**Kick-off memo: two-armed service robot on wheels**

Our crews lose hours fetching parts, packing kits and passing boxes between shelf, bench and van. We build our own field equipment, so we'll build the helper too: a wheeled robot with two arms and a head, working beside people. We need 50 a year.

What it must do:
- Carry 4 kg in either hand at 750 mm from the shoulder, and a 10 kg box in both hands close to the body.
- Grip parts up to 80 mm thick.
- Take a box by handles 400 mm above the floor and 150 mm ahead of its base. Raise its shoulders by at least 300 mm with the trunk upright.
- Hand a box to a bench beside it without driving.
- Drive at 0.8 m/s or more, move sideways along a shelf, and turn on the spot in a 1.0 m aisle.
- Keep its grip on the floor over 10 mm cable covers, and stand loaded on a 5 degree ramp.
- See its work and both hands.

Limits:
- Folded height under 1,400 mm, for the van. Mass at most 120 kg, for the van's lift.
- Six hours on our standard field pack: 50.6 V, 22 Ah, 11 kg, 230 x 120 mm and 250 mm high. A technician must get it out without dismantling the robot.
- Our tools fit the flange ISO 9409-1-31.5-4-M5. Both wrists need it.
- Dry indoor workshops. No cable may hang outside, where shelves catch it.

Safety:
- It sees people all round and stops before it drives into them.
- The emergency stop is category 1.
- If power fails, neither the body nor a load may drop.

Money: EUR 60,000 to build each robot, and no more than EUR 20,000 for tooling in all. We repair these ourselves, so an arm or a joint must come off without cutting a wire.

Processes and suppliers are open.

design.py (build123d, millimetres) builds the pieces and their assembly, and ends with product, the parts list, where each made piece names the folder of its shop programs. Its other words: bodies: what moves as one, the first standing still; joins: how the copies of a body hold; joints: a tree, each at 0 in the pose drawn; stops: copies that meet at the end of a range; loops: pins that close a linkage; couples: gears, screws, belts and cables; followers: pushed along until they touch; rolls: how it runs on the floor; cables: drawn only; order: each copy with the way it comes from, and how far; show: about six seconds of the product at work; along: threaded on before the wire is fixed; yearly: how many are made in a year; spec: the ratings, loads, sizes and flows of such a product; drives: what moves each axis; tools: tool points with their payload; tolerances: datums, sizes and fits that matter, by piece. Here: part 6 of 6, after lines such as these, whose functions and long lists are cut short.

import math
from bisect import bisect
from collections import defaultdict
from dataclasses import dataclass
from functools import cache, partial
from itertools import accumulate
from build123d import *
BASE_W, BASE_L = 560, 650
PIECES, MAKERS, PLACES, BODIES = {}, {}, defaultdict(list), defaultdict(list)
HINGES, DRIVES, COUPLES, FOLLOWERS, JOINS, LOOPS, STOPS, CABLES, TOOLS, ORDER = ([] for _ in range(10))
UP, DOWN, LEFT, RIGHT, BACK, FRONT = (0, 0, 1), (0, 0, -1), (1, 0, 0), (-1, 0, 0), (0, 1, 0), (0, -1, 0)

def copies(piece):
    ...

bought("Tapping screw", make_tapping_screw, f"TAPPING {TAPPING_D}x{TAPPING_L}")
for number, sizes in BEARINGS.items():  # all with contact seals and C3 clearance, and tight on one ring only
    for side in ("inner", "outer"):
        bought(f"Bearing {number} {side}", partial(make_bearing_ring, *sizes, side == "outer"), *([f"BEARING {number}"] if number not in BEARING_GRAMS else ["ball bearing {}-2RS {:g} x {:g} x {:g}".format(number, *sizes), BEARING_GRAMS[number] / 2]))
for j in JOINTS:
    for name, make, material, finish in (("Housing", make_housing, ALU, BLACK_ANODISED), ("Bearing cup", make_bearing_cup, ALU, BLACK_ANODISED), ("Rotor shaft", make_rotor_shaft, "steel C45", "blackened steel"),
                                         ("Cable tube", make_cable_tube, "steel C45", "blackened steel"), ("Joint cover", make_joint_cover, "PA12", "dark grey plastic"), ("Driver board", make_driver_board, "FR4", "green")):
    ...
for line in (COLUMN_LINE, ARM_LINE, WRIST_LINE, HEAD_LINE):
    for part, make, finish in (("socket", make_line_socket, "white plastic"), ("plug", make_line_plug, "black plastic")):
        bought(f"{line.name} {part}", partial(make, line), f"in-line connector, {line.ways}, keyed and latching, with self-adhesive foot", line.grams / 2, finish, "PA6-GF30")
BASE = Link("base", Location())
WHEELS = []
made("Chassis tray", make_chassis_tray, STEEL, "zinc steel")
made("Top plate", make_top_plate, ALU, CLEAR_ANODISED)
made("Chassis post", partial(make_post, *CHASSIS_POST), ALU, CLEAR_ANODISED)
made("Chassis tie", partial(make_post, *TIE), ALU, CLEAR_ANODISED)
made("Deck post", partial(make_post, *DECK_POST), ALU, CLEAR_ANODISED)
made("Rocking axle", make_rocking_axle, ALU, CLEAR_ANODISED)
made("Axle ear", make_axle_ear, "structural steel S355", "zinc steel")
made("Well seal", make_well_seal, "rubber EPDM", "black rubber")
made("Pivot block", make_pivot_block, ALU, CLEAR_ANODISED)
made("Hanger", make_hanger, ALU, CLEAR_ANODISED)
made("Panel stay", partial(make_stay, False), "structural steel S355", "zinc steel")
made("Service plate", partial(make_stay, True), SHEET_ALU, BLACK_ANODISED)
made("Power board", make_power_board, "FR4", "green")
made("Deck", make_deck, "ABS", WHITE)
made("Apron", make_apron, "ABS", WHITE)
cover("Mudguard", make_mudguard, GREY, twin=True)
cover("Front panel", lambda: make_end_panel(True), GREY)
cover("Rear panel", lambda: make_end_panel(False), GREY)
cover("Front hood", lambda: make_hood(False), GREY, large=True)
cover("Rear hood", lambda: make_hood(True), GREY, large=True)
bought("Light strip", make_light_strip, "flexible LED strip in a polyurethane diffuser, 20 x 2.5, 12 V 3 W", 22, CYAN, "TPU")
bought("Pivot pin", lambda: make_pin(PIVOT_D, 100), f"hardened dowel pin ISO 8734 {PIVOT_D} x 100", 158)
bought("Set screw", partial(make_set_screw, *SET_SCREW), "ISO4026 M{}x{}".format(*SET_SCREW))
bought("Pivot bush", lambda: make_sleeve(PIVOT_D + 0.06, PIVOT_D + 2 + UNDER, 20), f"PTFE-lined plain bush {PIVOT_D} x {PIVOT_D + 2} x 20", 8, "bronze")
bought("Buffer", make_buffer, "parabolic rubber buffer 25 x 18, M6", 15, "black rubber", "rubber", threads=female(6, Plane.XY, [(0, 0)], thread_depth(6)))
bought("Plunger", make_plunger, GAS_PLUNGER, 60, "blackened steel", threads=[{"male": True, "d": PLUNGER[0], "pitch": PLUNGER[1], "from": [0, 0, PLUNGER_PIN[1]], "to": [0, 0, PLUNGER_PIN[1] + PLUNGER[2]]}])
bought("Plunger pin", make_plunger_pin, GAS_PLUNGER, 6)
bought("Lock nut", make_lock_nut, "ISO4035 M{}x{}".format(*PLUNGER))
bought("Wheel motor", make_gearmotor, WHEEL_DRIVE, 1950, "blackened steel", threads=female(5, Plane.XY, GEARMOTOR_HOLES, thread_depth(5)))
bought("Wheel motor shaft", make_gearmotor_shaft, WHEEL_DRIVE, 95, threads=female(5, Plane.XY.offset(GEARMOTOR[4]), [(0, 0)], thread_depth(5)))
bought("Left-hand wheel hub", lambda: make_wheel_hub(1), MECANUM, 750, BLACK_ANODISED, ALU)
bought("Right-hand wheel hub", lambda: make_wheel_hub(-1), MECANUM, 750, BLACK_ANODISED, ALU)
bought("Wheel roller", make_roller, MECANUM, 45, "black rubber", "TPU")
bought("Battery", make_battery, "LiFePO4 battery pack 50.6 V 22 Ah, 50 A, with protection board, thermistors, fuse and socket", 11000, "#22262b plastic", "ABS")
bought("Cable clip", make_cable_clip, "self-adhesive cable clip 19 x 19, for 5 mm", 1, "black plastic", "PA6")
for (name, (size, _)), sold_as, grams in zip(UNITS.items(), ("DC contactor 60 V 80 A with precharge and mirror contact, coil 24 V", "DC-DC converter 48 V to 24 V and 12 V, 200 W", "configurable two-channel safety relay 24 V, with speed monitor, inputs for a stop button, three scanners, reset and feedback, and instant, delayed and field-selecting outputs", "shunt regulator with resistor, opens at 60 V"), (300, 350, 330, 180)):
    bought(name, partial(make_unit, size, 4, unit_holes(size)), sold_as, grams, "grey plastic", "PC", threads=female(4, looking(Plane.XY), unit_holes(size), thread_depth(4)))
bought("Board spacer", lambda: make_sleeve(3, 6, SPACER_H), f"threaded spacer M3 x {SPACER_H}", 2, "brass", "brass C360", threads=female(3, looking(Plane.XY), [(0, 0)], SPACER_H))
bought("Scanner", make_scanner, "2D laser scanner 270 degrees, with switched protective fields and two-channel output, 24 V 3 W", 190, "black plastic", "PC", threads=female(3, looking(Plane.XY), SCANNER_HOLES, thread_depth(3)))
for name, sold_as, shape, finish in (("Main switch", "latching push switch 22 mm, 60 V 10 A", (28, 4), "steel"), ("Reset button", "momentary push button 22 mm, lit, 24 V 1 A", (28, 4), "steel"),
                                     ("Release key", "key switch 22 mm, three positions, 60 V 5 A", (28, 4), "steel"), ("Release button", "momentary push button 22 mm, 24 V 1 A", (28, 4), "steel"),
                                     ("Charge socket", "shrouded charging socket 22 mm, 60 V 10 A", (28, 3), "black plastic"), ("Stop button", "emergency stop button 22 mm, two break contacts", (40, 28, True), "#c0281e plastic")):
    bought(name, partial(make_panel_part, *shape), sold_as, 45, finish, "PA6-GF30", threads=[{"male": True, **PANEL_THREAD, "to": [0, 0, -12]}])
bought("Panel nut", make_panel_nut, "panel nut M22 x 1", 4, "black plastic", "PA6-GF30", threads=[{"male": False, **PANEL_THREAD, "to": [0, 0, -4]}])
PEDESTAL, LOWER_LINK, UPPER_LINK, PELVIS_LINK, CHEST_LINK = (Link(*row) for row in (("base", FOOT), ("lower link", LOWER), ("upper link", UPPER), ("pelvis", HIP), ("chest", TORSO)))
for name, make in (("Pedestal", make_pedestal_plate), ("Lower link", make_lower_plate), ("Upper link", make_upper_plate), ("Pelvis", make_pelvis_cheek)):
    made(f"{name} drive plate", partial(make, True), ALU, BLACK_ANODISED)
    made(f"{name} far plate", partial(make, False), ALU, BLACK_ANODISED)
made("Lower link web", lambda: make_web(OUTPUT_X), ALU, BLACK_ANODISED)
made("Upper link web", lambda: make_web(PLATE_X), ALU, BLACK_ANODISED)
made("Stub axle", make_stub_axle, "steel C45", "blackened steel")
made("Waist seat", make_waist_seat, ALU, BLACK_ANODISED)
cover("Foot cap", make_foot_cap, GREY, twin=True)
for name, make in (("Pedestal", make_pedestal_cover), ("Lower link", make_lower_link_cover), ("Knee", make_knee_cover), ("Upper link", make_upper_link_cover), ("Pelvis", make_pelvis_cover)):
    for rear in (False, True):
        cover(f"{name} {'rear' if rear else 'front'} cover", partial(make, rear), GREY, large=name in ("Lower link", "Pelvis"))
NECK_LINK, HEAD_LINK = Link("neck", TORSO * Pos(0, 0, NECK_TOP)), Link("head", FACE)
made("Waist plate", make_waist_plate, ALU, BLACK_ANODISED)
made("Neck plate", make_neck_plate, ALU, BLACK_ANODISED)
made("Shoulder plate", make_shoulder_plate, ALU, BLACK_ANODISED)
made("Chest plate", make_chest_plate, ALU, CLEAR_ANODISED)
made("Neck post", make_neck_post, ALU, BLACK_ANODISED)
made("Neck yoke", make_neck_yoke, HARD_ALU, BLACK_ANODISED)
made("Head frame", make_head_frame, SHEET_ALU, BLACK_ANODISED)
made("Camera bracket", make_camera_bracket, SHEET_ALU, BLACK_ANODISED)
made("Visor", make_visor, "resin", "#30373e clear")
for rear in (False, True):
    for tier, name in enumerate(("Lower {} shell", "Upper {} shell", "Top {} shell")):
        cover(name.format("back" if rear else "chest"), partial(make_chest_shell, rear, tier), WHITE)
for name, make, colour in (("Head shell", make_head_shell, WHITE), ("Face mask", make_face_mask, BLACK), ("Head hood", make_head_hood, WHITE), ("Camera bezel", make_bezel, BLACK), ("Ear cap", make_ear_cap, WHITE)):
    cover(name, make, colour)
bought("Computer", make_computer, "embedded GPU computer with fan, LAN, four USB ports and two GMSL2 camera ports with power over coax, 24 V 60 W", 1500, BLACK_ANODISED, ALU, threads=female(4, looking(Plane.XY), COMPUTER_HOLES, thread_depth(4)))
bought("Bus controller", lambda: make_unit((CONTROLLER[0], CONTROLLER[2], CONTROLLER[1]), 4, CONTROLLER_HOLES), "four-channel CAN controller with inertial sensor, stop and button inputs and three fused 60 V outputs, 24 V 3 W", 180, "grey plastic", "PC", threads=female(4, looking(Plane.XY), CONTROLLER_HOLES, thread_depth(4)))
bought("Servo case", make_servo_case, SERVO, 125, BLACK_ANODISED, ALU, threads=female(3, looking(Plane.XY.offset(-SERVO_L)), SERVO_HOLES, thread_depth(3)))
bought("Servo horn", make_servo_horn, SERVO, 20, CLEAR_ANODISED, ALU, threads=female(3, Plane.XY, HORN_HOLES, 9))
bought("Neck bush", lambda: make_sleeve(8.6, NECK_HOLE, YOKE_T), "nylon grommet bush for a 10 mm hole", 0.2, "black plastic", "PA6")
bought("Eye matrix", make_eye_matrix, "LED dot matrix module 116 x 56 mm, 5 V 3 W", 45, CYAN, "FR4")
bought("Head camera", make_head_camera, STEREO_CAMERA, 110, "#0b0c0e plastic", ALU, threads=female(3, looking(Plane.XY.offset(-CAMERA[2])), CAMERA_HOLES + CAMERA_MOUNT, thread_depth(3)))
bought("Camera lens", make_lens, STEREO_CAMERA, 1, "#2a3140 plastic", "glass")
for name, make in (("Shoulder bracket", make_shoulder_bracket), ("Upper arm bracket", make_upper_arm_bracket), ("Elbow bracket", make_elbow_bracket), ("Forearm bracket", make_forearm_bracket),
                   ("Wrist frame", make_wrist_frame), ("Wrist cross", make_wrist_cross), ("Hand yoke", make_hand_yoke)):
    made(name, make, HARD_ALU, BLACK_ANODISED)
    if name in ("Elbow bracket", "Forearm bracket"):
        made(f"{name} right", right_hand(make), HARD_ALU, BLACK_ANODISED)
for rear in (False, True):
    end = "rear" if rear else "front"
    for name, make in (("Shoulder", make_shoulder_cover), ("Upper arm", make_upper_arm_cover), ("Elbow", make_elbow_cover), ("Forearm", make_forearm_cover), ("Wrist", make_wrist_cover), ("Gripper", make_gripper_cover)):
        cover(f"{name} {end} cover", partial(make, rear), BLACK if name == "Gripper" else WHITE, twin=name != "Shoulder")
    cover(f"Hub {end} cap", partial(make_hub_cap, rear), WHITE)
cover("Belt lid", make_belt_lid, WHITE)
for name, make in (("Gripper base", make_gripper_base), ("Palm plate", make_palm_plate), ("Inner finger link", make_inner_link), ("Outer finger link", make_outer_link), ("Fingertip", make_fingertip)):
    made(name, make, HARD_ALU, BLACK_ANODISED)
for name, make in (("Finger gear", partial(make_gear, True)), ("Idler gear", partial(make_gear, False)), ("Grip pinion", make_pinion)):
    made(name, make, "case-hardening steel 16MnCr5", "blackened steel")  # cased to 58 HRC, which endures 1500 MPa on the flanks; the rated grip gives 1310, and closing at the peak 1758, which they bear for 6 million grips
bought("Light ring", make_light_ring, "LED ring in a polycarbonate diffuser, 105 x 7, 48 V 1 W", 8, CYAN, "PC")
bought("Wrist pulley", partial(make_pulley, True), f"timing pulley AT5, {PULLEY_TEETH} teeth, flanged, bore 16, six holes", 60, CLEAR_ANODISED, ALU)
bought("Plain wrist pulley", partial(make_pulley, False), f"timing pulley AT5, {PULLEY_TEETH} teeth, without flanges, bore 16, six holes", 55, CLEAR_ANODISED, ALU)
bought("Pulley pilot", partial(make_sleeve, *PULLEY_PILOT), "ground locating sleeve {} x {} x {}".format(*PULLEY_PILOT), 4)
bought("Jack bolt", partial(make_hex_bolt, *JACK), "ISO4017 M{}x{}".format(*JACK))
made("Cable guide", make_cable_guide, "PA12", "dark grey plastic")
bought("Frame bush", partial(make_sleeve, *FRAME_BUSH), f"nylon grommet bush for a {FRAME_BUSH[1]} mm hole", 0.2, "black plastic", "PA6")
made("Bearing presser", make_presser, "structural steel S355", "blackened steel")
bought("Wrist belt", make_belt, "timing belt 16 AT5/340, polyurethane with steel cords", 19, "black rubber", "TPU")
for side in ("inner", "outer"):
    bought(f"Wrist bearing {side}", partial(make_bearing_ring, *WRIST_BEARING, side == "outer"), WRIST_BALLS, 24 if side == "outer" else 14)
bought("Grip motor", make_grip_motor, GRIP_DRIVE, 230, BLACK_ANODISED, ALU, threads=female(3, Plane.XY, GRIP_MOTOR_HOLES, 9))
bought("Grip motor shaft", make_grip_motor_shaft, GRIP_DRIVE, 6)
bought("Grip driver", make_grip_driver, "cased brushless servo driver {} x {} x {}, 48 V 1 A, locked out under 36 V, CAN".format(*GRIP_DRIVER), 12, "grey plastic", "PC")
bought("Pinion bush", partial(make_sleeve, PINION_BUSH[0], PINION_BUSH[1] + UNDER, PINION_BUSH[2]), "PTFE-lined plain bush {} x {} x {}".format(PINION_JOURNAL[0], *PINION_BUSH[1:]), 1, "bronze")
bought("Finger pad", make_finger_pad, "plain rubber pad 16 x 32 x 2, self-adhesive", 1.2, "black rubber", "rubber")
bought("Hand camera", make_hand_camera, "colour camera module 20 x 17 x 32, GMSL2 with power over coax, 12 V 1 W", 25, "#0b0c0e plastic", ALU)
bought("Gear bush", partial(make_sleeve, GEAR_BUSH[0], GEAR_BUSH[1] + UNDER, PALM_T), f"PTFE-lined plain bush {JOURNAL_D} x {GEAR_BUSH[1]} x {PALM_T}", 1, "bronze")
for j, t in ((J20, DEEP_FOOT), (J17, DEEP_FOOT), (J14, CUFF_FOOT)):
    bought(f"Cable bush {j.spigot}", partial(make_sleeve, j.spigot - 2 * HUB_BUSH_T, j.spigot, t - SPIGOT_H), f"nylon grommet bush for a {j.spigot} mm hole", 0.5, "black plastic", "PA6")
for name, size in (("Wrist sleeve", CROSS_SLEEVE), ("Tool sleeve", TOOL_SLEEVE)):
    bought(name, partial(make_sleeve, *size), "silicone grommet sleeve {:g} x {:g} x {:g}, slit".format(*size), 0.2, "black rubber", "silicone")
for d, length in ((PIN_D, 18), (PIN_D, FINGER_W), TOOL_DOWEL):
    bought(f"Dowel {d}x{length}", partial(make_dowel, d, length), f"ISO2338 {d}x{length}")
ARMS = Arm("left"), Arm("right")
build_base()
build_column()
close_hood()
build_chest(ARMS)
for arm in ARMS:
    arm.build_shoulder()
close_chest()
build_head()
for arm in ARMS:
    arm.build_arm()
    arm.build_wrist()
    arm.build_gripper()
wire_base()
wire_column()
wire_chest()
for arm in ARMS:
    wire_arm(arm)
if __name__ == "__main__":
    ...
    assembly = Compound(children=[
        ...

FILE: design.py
        *copies("Cable tube 32"),  # Cable tube 32
        *copies("Output encoder ring 32"),  # Output encoder ring 32
        *copies("Driver board 32"),  # Driver board 32
        *copies("Read head 32"),  # Read head 32
        *copies("Bus socket 32"),  # Bus socket 32
        *copies("Board grommet 22"),  # Board grommet 22
        *copies("Joint cover 32"),  # Joint cover 32
        *copies("Bus plug 32"),  # Bus plug 32
        *copies("Screw M6x50"),  # Screw M6x50
        *copies("Pedestal far plate"),  # Pedestal far plate
        *copies("Bearing 6805 outer"),  # Bearing 6805 outer
        *copies("Bearing 6805 inner"),  # Bearing 6805 inner
        *copies("Pedestal rear cover"),  # Pedestal rear cover
        *copies("Pedestal front cover"),  # Pedestal front cover
        *copies("Battery"),  # Battery
        *copies("Screw M6x12"),  # Screw M6x12
        *copies("Right-hand wheel hub"),  # Right-hand wheel hub
        *copies("Wheel roller"),  # Wheel roller
        *copies("Screw M5x14"),  # Screw M5x14
        *copies("Left-hand wheel hub"),  # Left-hand wheel hub
        *copies("Mudguard"),  # Mudguard
        *copies("Screw M4x12"),  # Screw M4x12
        *copies("Mudguard right"),  # Mudguard right
        *copies("Front panel"),  # Front panel
        *copies("Rear panel"),  # Rear panel
        *copies("Deck"),  # Deck
        *copies("Apron"),  # Apron
        *copies("Light strip"),  # Light strip
        *copies("Well seal"),  # Well seal
        *copies("Lower link drive plate"),  # Lower link drive plate
        *copies("Column socket"),  # Column socket
        *copies("Column plug"),  # Column plug
        *copies("Screw M8x25"),  # Screw M8x25
        *copies("Lower link web"),  # Lower link web
        *copies("Screw M6x16"),  # Screw M6x16
        *copies("Upper link drive plate"),  # Upper link drive plate
        *copies("Upper link web"),  # Upper link web
        *copies("Upper link far plate"),  # Upper link far plate
        *copies("Knee rear cover"),  # Knee rear cover
        *copies("Knee front cover"),  # Knee front cover
        *copies("Upper link rear cover"),  # Upper link rear cover
        *copies("Upper link front cover"),  # Upper link front cover
        *copies("Lower link far plate"),  # Lower link far plate
        *copies("Stub axle"),  # Stub axle
        *copies("Lower link rear cover"),  # Lower link rear cover
        *copies("Lower link front cover"),  # Lower link front cover
        *copies("Foot cap"),  # Foot cap
        *copies("Foot cap right"),  # Foot cap right
        *copies("Pelvis drive plate"),  # Pelvis drive plate
        *copies("Pelvis far plate"),  # Pelvis far plate
        *copies("Waist seat"),  # Waist seat
        *copies("Housing 25"),  # Housing 25
        *copies("Dowel 5x40"),  # Dowel 5x40
        *copies("Stator 25"),  # Stator 25
        *copies("Rotor shaft 25"),  # Rotor shaft 25
        *copies("Wave generator 25"),  # Wave generator 25
        *copies("Tube seal 25"),  # Tube seal 25
        *copies("Rotor 25"),  # Rotor 25
        *copies("Bearing cup 25"),  # Bearing cup 25
        *copies("Lead sleeve 4"),  # Lead sleeve 4
        *copies("Screw M3x30"),  # Screw M3x30
        *copies("Brake body 25"),  # Brake body 25
        *copies("Brake disc 25"),  # Brake disc 25
        *copies("Screw M2x16"),  # Screw M2x16
        *copies("Motor encoder ring 25"),  # Motor encoder ring 25
        *copies("Reducer ring 25"),  # Reducer ring 25
        *copies("Reducer output 25"),  # Reducer output 25
        *copies("Dowel 5x12"),  # Dowel 5x12
        *copies("Cable tube 25"),  # Cable tube 25
        *copies("Output encoder ring 25"),  # Output encoder ring 25
        *copies("Driver board 25"),  # Driver board 25
        *copies("Read head 25"),  # Read head 25
        *copies("Bus socket 25"),  # Bus socket 25
        *copies("Joint cover 25"),  # Joint cover 25
        *copies("Bus plug 25"),  # Bus plug 25
        *copies("Screw M5x40"),  # Screw M5x40
        *copies("Pelvis rear cover"),  # Pelvis rear cover
        *copies("Pelvis front cover"),  # Pelvis front cover
        *copies("Front hood"),  # Front hood
        *copies("Rear hood"),  # Rear hood
        *copies("Waist plate"),  # Waist plate
        *copies("Chest plate"),  # Chest plate
        *copies("Computer"),  # Computer
        *copies("Bus controller"),  # Bus controller
        *copies("Arm socket"),  # Arm socket
        *copies("Arm plug"),  # Arm plug
        *copies("Shoulder plate"),  # Shoulder plate
        *copies("Housing 20"),  # Housing 20
        *copies("Dowel 4x35"),  # Dowel 4x35
        *copies("Stator 20"),  # Stator 20
        *copies("Rotor shaft 20"),  # Rotor shaft 20
        *copies("Wave generator 20"),  # Wave generator 20
        *copies("Tube seal 20"),  # Tube seal 20
        *copies("Bearing 6702 outer"),  # Bearing 6702 outer
        *copies("Bearing 6702 inner"),  # Bearing 6702 inner
        *copies("Rotor 20"),  # Rotor 20
        *copies("Bearing cup 20"),  # Bearing cup 20
        *copies("Wave spring 37"),  # Wave spring 37
        *copies("Brake body 20"),  # Brake body 20
        *copies("Brake disc 20"),  # Brake disc 20
        *copies("Motor encoder ring 20"),  # Motor encoder ring 20
        *copies("Reducer ring 20"),  # Reducer ring 20
        *copies("Reducer output 20"),  # Reducer output 20
        *copies("Dowel 4x10"),  # Dowel 4x10
        *copies("Cable tube 20"),  # Cable tube 20
        *copies("Output encoder ring 20"),  # Output encoder ring 20
        *copies("Driver board 20"),  # Driver board 20
        *copies("Read head 20"),  # Read head 20
        *copies("Bus socket 20"),  # Bus socket 20
        *copies("Board grommet 17"),  # Board grommet 17
        *copies("Joint cover 20"),  # Joint cover 20
        *copies("Screw M3x12"),  # Screw M3x12
        *copies("Bus plug 20"),  # Bus plug 20
        *copies("Neck plate"),  # Neck plate
        *copies("Servo case"),  # Servo case
        *copies("Servo horn"),  # Servo horn
        *copies("Screw M3x14"),  # Screw M3x14
        *copies("Dowel 4x12"),  # Dowel 4x12
        *copies("Shoulder bracket"),  # Shoulder bracket
        *copies("Screw M5x20"),  # Screw M5x20
        *copies("Cable bush 26"),  # Cable bush 26
        *copies("Shoulder rear cover"),  # Shoulder rear cover
        *copies("Shoulder front cover"),  # Shoulder front cover
        *copies("Upper back shell"),  # Upper back shell
        *copies("Top back shell"),  # Top back shell
        *copies("Stop button"),  # Stop button
        *copies("Release button"),  # Release button
        *copies("Lower back shell"),  # Lower back shell
        *copies("Lower chest shell"),  # Lower chest shell
        *copies("Upper chest shell"),  # Upper chest shell
        *copies("Top chest shell"),  # Top chest shell
        *copies("Tapping screw"),  # Tapping screw
        *copies("Neck post"),  # Neck post
        *copies("Neck yoke"),  # Neck yoke
        *copies("Neck bush"),  # Neck bush
        *copies("Screw M3x10"),  # Screw M3x10
        *copies("Head frame"),  # Head frame
        *copies("Head socket"),  # Head socket
        *copies("Head plug"),  # Head plug
        *copies("Head shell"),  # Head shell
        *copies("Screw M3x5"),  # Screw M3x5
        *copies("Face mask"),  # Face mask
        *copies("Eye matrix"),  # Eye matrix
        *copies("Visor"),  # Visor
        *copies("Camera bezel"),  # Camera bezel
        *copies("Head camera"),  # Head camera
        *copies("Camera lens"),  # Camera lens
        *copies("Camera bracket"),  # Camera bracket
        *copies("Screw M4x8"),  # Screw M4x8
        *copies("Head hood"),  # Head hood
        *copies("Ear cap"),  # Ear cap
        *copies("Upper arm bracket"),  # Upper arm bracket
        *copies("Housing 17"),  # Housing 17
        *copies("Dowel 3x26"),  # Dowel 3x26
        *copies("Bearing 6804 outer"),  # Bearing 6804 outer
        *copies("Bearing 6804 inner"),  # Bearing 6804 inner
        *copies("Stator 17"),  # Stator 17
        *copies("Rotor shaft 17"),  # Rotor shaft 17
        *copies("Wave generator 17"),  # Wave generator 17
        *copies("Tube seal 17"),  # Tube seal 17
        *copies("Bearing 6701 outer"),  # Bearing 6701 outer
        *copies("Bearing 6701 inner"),  # Bearing 6701 inner
        *copies("Rotor 17"),  # Rotor 17
        *copies("Bearing cup 17"),  # Bearing cup 17
        *copies("Wave spring 32"),  # Wave spring 32
        *copies("Brake body 17"),  # Brake body 17
        *copies("Brake disc 17"),  # Brake disc 17
        *copies("Motor encoder ring 17"),  # Motor encoder ring 17
        *copies("Reducer ring 17"),  # Reducer ring 17
        *copies("Reducer output 17"),  # Reducer output 17
        *copies("Dowel 3x8"),  # Dowel 3x8
        *copies("Cable tube 17"),  # Cable tube 17
        *copies("Output encoder ring 17"),  # Output encoder ring 17
        *copies("Driver board 17"),  # Driver board 17
        *copies("Read head 17"),  # Read head 17
        *copies("Bus socket 17"),  # Bus socket 17
        *copies("Board grommet 15"),  # Board grommet 15
        *copies("Joint cover 17"),  # Joint cover 17
        *copies("Bus plug 17"),  # Bus plug 17
        *copies("Upper arm rear cover"),  # Upper arm rear cover
        *copies("Upper arm front cover"),  # Upper arm front cover
        *copies("Light ring"),  # Light ring
        *copies("Elbow bracket"),  # Elbow bracket
        *copies("Screw M4x20"),  # Screw M4x20
        *copies("Cable bush 22"),  # Cable bush 22
        *copies("Elbow rear cover"),  # Elbow rear cover
        *copies("Elbow front cover"),  # Elbow front cover
        *copies("Forearm bracket"),  # Forearm bracket
        *copies("Housing 14"),  # Housing 14
        *copies("Dowel 2.5x24"),  # Dowel 2.5x24
        *copies("Bearing 6802 outer"),  # Bearing 6802 outer
        *copies("Bearing 6802 inner"),  # Bearing 6802 inner
        *copies("Stator 14"),  # Stator 14
        *copies("Rotor shaft 14"),  # Rotor shaft 14
        *copies("Wave generator 14"),  # Wave generator 14
        *copies("Tube seal 14"),  # Tube seal 14
        *copies("Bearing MR128 outer"),  # Bearing MR128 outer
        *copies("Bearing MR128 inner"),  # Bearing MR128 inner
        *copies("Rotor 14"),  # Rotor 14
        *copies("Bearing cup 14"),  # Bearing cup 14
        *copies("Wave spring 24"),  # Wave spring 24
        *copies("Lead sleeve 3"),  # Lead sleeve 3
        *copies("Screw M2.5x25"),  # Screw M2.5x25
        *copies("Brake body 14"),  # Brake body 14
        *copies("Brake disc 14"),  # Brake disc 14
        *copies("Screw M2x12"),  # Screw M2x12
        *copies("Motor encoder ring 14"),  # Motor encoder ring 14
        *copies("Reducer ring 14"),  # Reducer ring 14
        *copies("Reducer output 14"),  # Reducer output 14
        *copies("Dowel 2.5x6"),  # Dowel 2.5x6
        *copies("Cable tube 14"),  # Cable tube 14
        *copies("Output encoder ring 14"),  # Output encoder ring 14
        *copies("Driver board 14"),  # Driver board 14
        *copies("Read head 14"),  # Read head 14
        *copies("Bus socket 14"),  # Bus socket 14
        *copies("Board grommet 11"),  # Board grommet 11
        *copies("Joint cover 14"),  # Joint cover 14
        *copies("Screw M2.5x10"),  # Screw M2.5x10
        *copies("Bus plug 14"),  # Bus plug 14
        *copies("Screw M2.5x30"),  # Screw M2.5x30
        *copies("Wrist socket"),  # Wrist socket
        *copies("Wrist plug"),  # Wrist plug
        *copies("Forearm rear cover"),  # Forearm rear cover
        *copies("Forearm front cover"),  # Forearm front cover
        *copies("Wrist frame"),  # Wrist frame
        *copies("Cable bush 16"),  # Cable bush 16
        *copies("Frame bush"),  # Frame bush
        *copies("Jack bolt"),  # Jack bolt
        *copies("Wrist bearing outer"),  # Wrist bearing outer
        *copies("Wrist bearing inner"),  # Wrist bearing inner
        *copies("Bearing presser"),  # Bearing presser
        *copies("Screw M2x8"),  # Screw M2x8
        *copies("Wrist cross"),  # Wrist cross
        *copies("Wrist sleeve"),  # Wrist sleeve
        *copies("Pulley pilot"),  # Pulley pilot
        *copies("Wrist pulley"),  # Wrist pulley
        *copies("Screw M3x20"),  # Screw M3x20
        *copies("Wrist belt"),  # Wrist belt
        *copies("Plain wrist pulley"),  # Plain wrist pulley
        *copies("Cable guide"),  # Cable guide
        *copies("Hand yoke"),  # Hand yoke
        *copies("Tool sleeve"),  # Tool sleeve
        *copies("Hub rear cap"),  # Hub rear cap
        *copies("Hub front cap"),  # Hub front cap
        *copies("Wrist rear cover"),  # Wrist rear cover
        *copies("Wrist front cover"),  # Wrist front cover
        *copies("Belt lid"),  # Belt lid
        *copies("Gripper base"),  # Gripper base
        *copies("Palm plate"),  # Palm plate
        *copies("Gear bush"),  # Gear bush
        *copies("Pinion bush"),  # Pinion bush
        *copies("Grip motor"),  # Grip motor
        *copies("Grip motor shaft"),  # Grip motor shaft
        *copies("Grip driver"),  # Grip driver
        *copies("Finger gear"),  # Finger gear
        *copies("Idler gear"),  # Idler gear
        *copies("Grip pinion"),  # Grip pinion
        *copies("Outer finger link"),  # Outer finger link
        *copies("Dowel 5x18"),  # Dowel 5x18
        *copies("Inner finger link"),  # Inner finger link
        *copies("Fingertip"),  # Fingertip
        *copies("Dowel 5x28"),  # Dowel 5x28
        *copies("Finger pad"),  # Finger pad
        *copies("Hand camera"),  # Hand camera
        *copies("Gripper rear cover"),  # Gripper rear cover
        *copies("Gripper front cover"),  # Gripper front cover
        *copies("Upper arm rear cover right"),  # Upper arm rear cover right
        *copies("Upper arm front cover right"),  # Upper arm front cover right
        *copies("Elbow bracket right"),  # Elbow bracket right
        *copies("Elbow rear cover right"),  # Elbow rear cover right
        *copies("Elbow front cover right"),  # Elbow front cover right
        *copies("Forearm bracket right"),  # Forearm bracket right
        *copies("Forearm rear cover right"),  # Forearm rear cover right
        *copies("Forearm front cover right"),  # Forearm front cover right
        *copies("Wrist rear cover right"),  # Wrist rear cover right
        *copies("Wrist front cover right"),  # Wrist front cover right
        *copies("Gripper rear cover right"),  # Gripper rear cover right
        *copies("Gripper front cover right"),  # Gripper front cover right
    ])

REACHING = {"shoulder pitch": -45, "shoulder roll": 14, "upper arm twist": -20, "elbow": -25, "forearm twist": 70, "wrist pitch": 25, "wrist swing": -15, "gripper": 23}
CARRYING = {"shoulder pitch": -15, "shoulder roll": 4, "upper arm twist": -17, "elbow": -48, "forearm twist": -10, "wrist pitch": -10, "wrist swing": 5}


def both_arms(angles):
    return {f"{arm.side} {joint}": angle for arm in ARMS for joint, angle in angles.items()}


product = {
    "name": "Wheeled semi-humanoid service robot",
    "yearly": 50,

    "pieces": PIECES,
    "bodies": BODIES,
    "joins": JOINS,
    # Plates that share two dowels are screwed together bare, reamed through both and numbered as a set; the outer plate's holes are then eased to a slip fit.
    "tolerances": {"together": [["Top plate", "Pedestal drive plate"], ["Top plate", "Pedestal far plate"], ["Chest plate", "Shoulder plate"], ["Chest plate", "Waist plate"]]},
    # The lower pitch's limit is tied to the knee, by their absolute output encoders, also when one axis is jogged: alone it stops 25 behind the pose, and each degree more takes two of the middle pitch,
    #   which can't open again until the lower link has come forward. Within these limits the controller keeps links apart, and the centre of mass of robot and load 50 inside the wheels.
    "joints": HINGES,
    "drives": DRIVES,
    "couples": COUPLES,
    "followers": FOLLOWERS,
    "loops": LOOPS,
    "stops": STOPS,
    "tools": TOOLS,
    "rolls": {"along": list(FRONT), "wheels": WHEELS},
    # Rails
    #   Battery, 50.6 V, with its own fuse of 60 A (single cores of 10 mm2): to the two contactors in series; through a fuse of 7.5 A and the main switch to the converter; through one of 10 A to the charge socket.
    #   Drive rail, 50.6 V, behind both contactors, for every motor: wheels and braking clamp, fused 20 A (AWG 14 to each gear motor, with its own driver, encoder and brake);
    #     column, fused 30 A (AWG 10 all the way to the bus controller); there each arm with its gripper and light ring, fused 15 A (AWG 14, and AWG 16 from the elbow on), and the head's servos, fused 3 A.
    #     The controller shares out the power: 25 A to the column and all above it, 12 A to an arm. Each board's header takes only its own motor's peak (5 A in size 14, 23 A in size 32).
    #   24 V 7 A from the converter: safety relay, and through it the contactor coils, scanners, reset button and release key; computer and its fan; bus controller.
    #   12 V 2 A from the converter, 3 W: light strip. From the computer: 5 V by USB to the head camera and the eye matrix, 12 V over its coax to each hand camera.
    #   Mean draw: computer 44 W, to which it is limited, sensors, lights, relay and coils 35, converter's loss 7, 24 brakes held at a quarter of their power 28, drivers 13, motors 58: 185 W, which is 6 hours.
    # Harness: loose thin-wall ETFE cores in a braided sleeve, which twist as a cable can't. In-line connectors part it in both column links, over the waist, at each shoulder, in each upper arm and forearm,
    #     on each gripper and in the head, so that an arm, a gripper or a module comes off without a cut, and each is wired and tested on the bench.
    #     Column, 8 across: 2 x AWG 10 (3.3 each), 24 V pair (1.5), CAN pair and three stop pairs (0.7). Arm, 5 across: 2 x AWG 14 (2.2), CAN pair, coax (1.13); 4 across with 2 x AWG 16 (1.7).
    #   Each length is made on the bench, with four short wires (drive rail and CAN) welded on for each board that it passes; the welds are staggered, and pass the smallest tube.
    #     It is threaded with bare crimp contacts, which are then clicked into their housings; the slit sleeves go on afterward.
    #   Each driver board feeds its motor (three leads) and its brake (two leads), and its read head reads both encoder rings. The gripper's driver feeds its motor and reads its Hall sensors; the motor's current sets the grip.
    #   The CAN pairs of the wheels and the scanners are spliced to the column's under the top plate; splices, ties and the plugs at bought units aren't drawn
    # Emergency stop (category 1): the button's two break contacts go down two stop pairs to the safety relay. Its instant output goes up the third, and makes the controller ramp all axes down, the wheels at 0.8 m/s2;
    #   1.5 s later its delayed outputs drop both contactors, whatever the controller does, and the brakes close on the standing robot. Only the reset button closes them again, and not if a mirror contact shows one welded.
    # Scanners stop the wheels only: the controller ramps them down, and the relay then takes their torque off by their own safe inputs; the column and the arms keep their power, and work with limited speed and force.
    #   The relay reads the wheels' encoders and selects the fields by speed and heading: 850 long at 1 m/s (it stops in 625, and reacts in 0.1 s), 300 at 0.5 m/s, and 60 at the 0.15 m/s with which it comes up to a table.
    #   With the wheels' torque off no field acts, so the hands can work at a box, a table or a person. The controller holds the speed to 0.1 m/s while the waist is turned or the arms reach out, and always sideways, backward and in turns on the spot.
    # Release: while both mirror contacts show the contactors open, the relay gives 24 V to the key switch on the service plate (on a flat battery, with the charger plugged in), which feeds it through a diode to the drive rail.
    #   That wakes the drivers and can lift a brake, but the boards' gate supplies start only at 35 V and every bought drive is locked out under 36 V, so no motor can pull. At "wheels" the key frees only these, for pushing.
    #   At "joints" nothing moves until one of the two buttons in the wells on the chest's back is held, within reach of the arm that it frees; a column brake is chosen at the controller, and needs both.
    #   Each brake closes again above 10 degrees a second. A gripper is opened with a hex key at its worm, and the head can be turned by hand against its brakes.
    "cables": CABLES,
    "order": ORDER,
    "show": [
        {"light": True, "move": {"roll": 300, "head yaw": 30}, "seconds": 1},
        {"move": {"lower pitch": -26, "middle pitch": 52, "upper pitch": -16, "head yaw": 0, "head pitch": 20, **both_arms(REACHING)}, "seconds": 1.8},
        {"move": both_arms({"gripper": -15}), "seconds": 0.8},
        {"move": {"lower pitch": 0, "middle pitch": 0, "upper pitch": 0, "waist yaw": 50, "head pitch": 5, "head yaw": 20, **both_arms(CARRYING)}, "seconds": 1.8},
        {"move": both_arms({"gripper": 23}), "seconds": 0.8},
    ],
    "spec": {"grams": 100000, "size": [BASE_L, None, 1620], "volts": 50.6, "run_hours": 6},
}
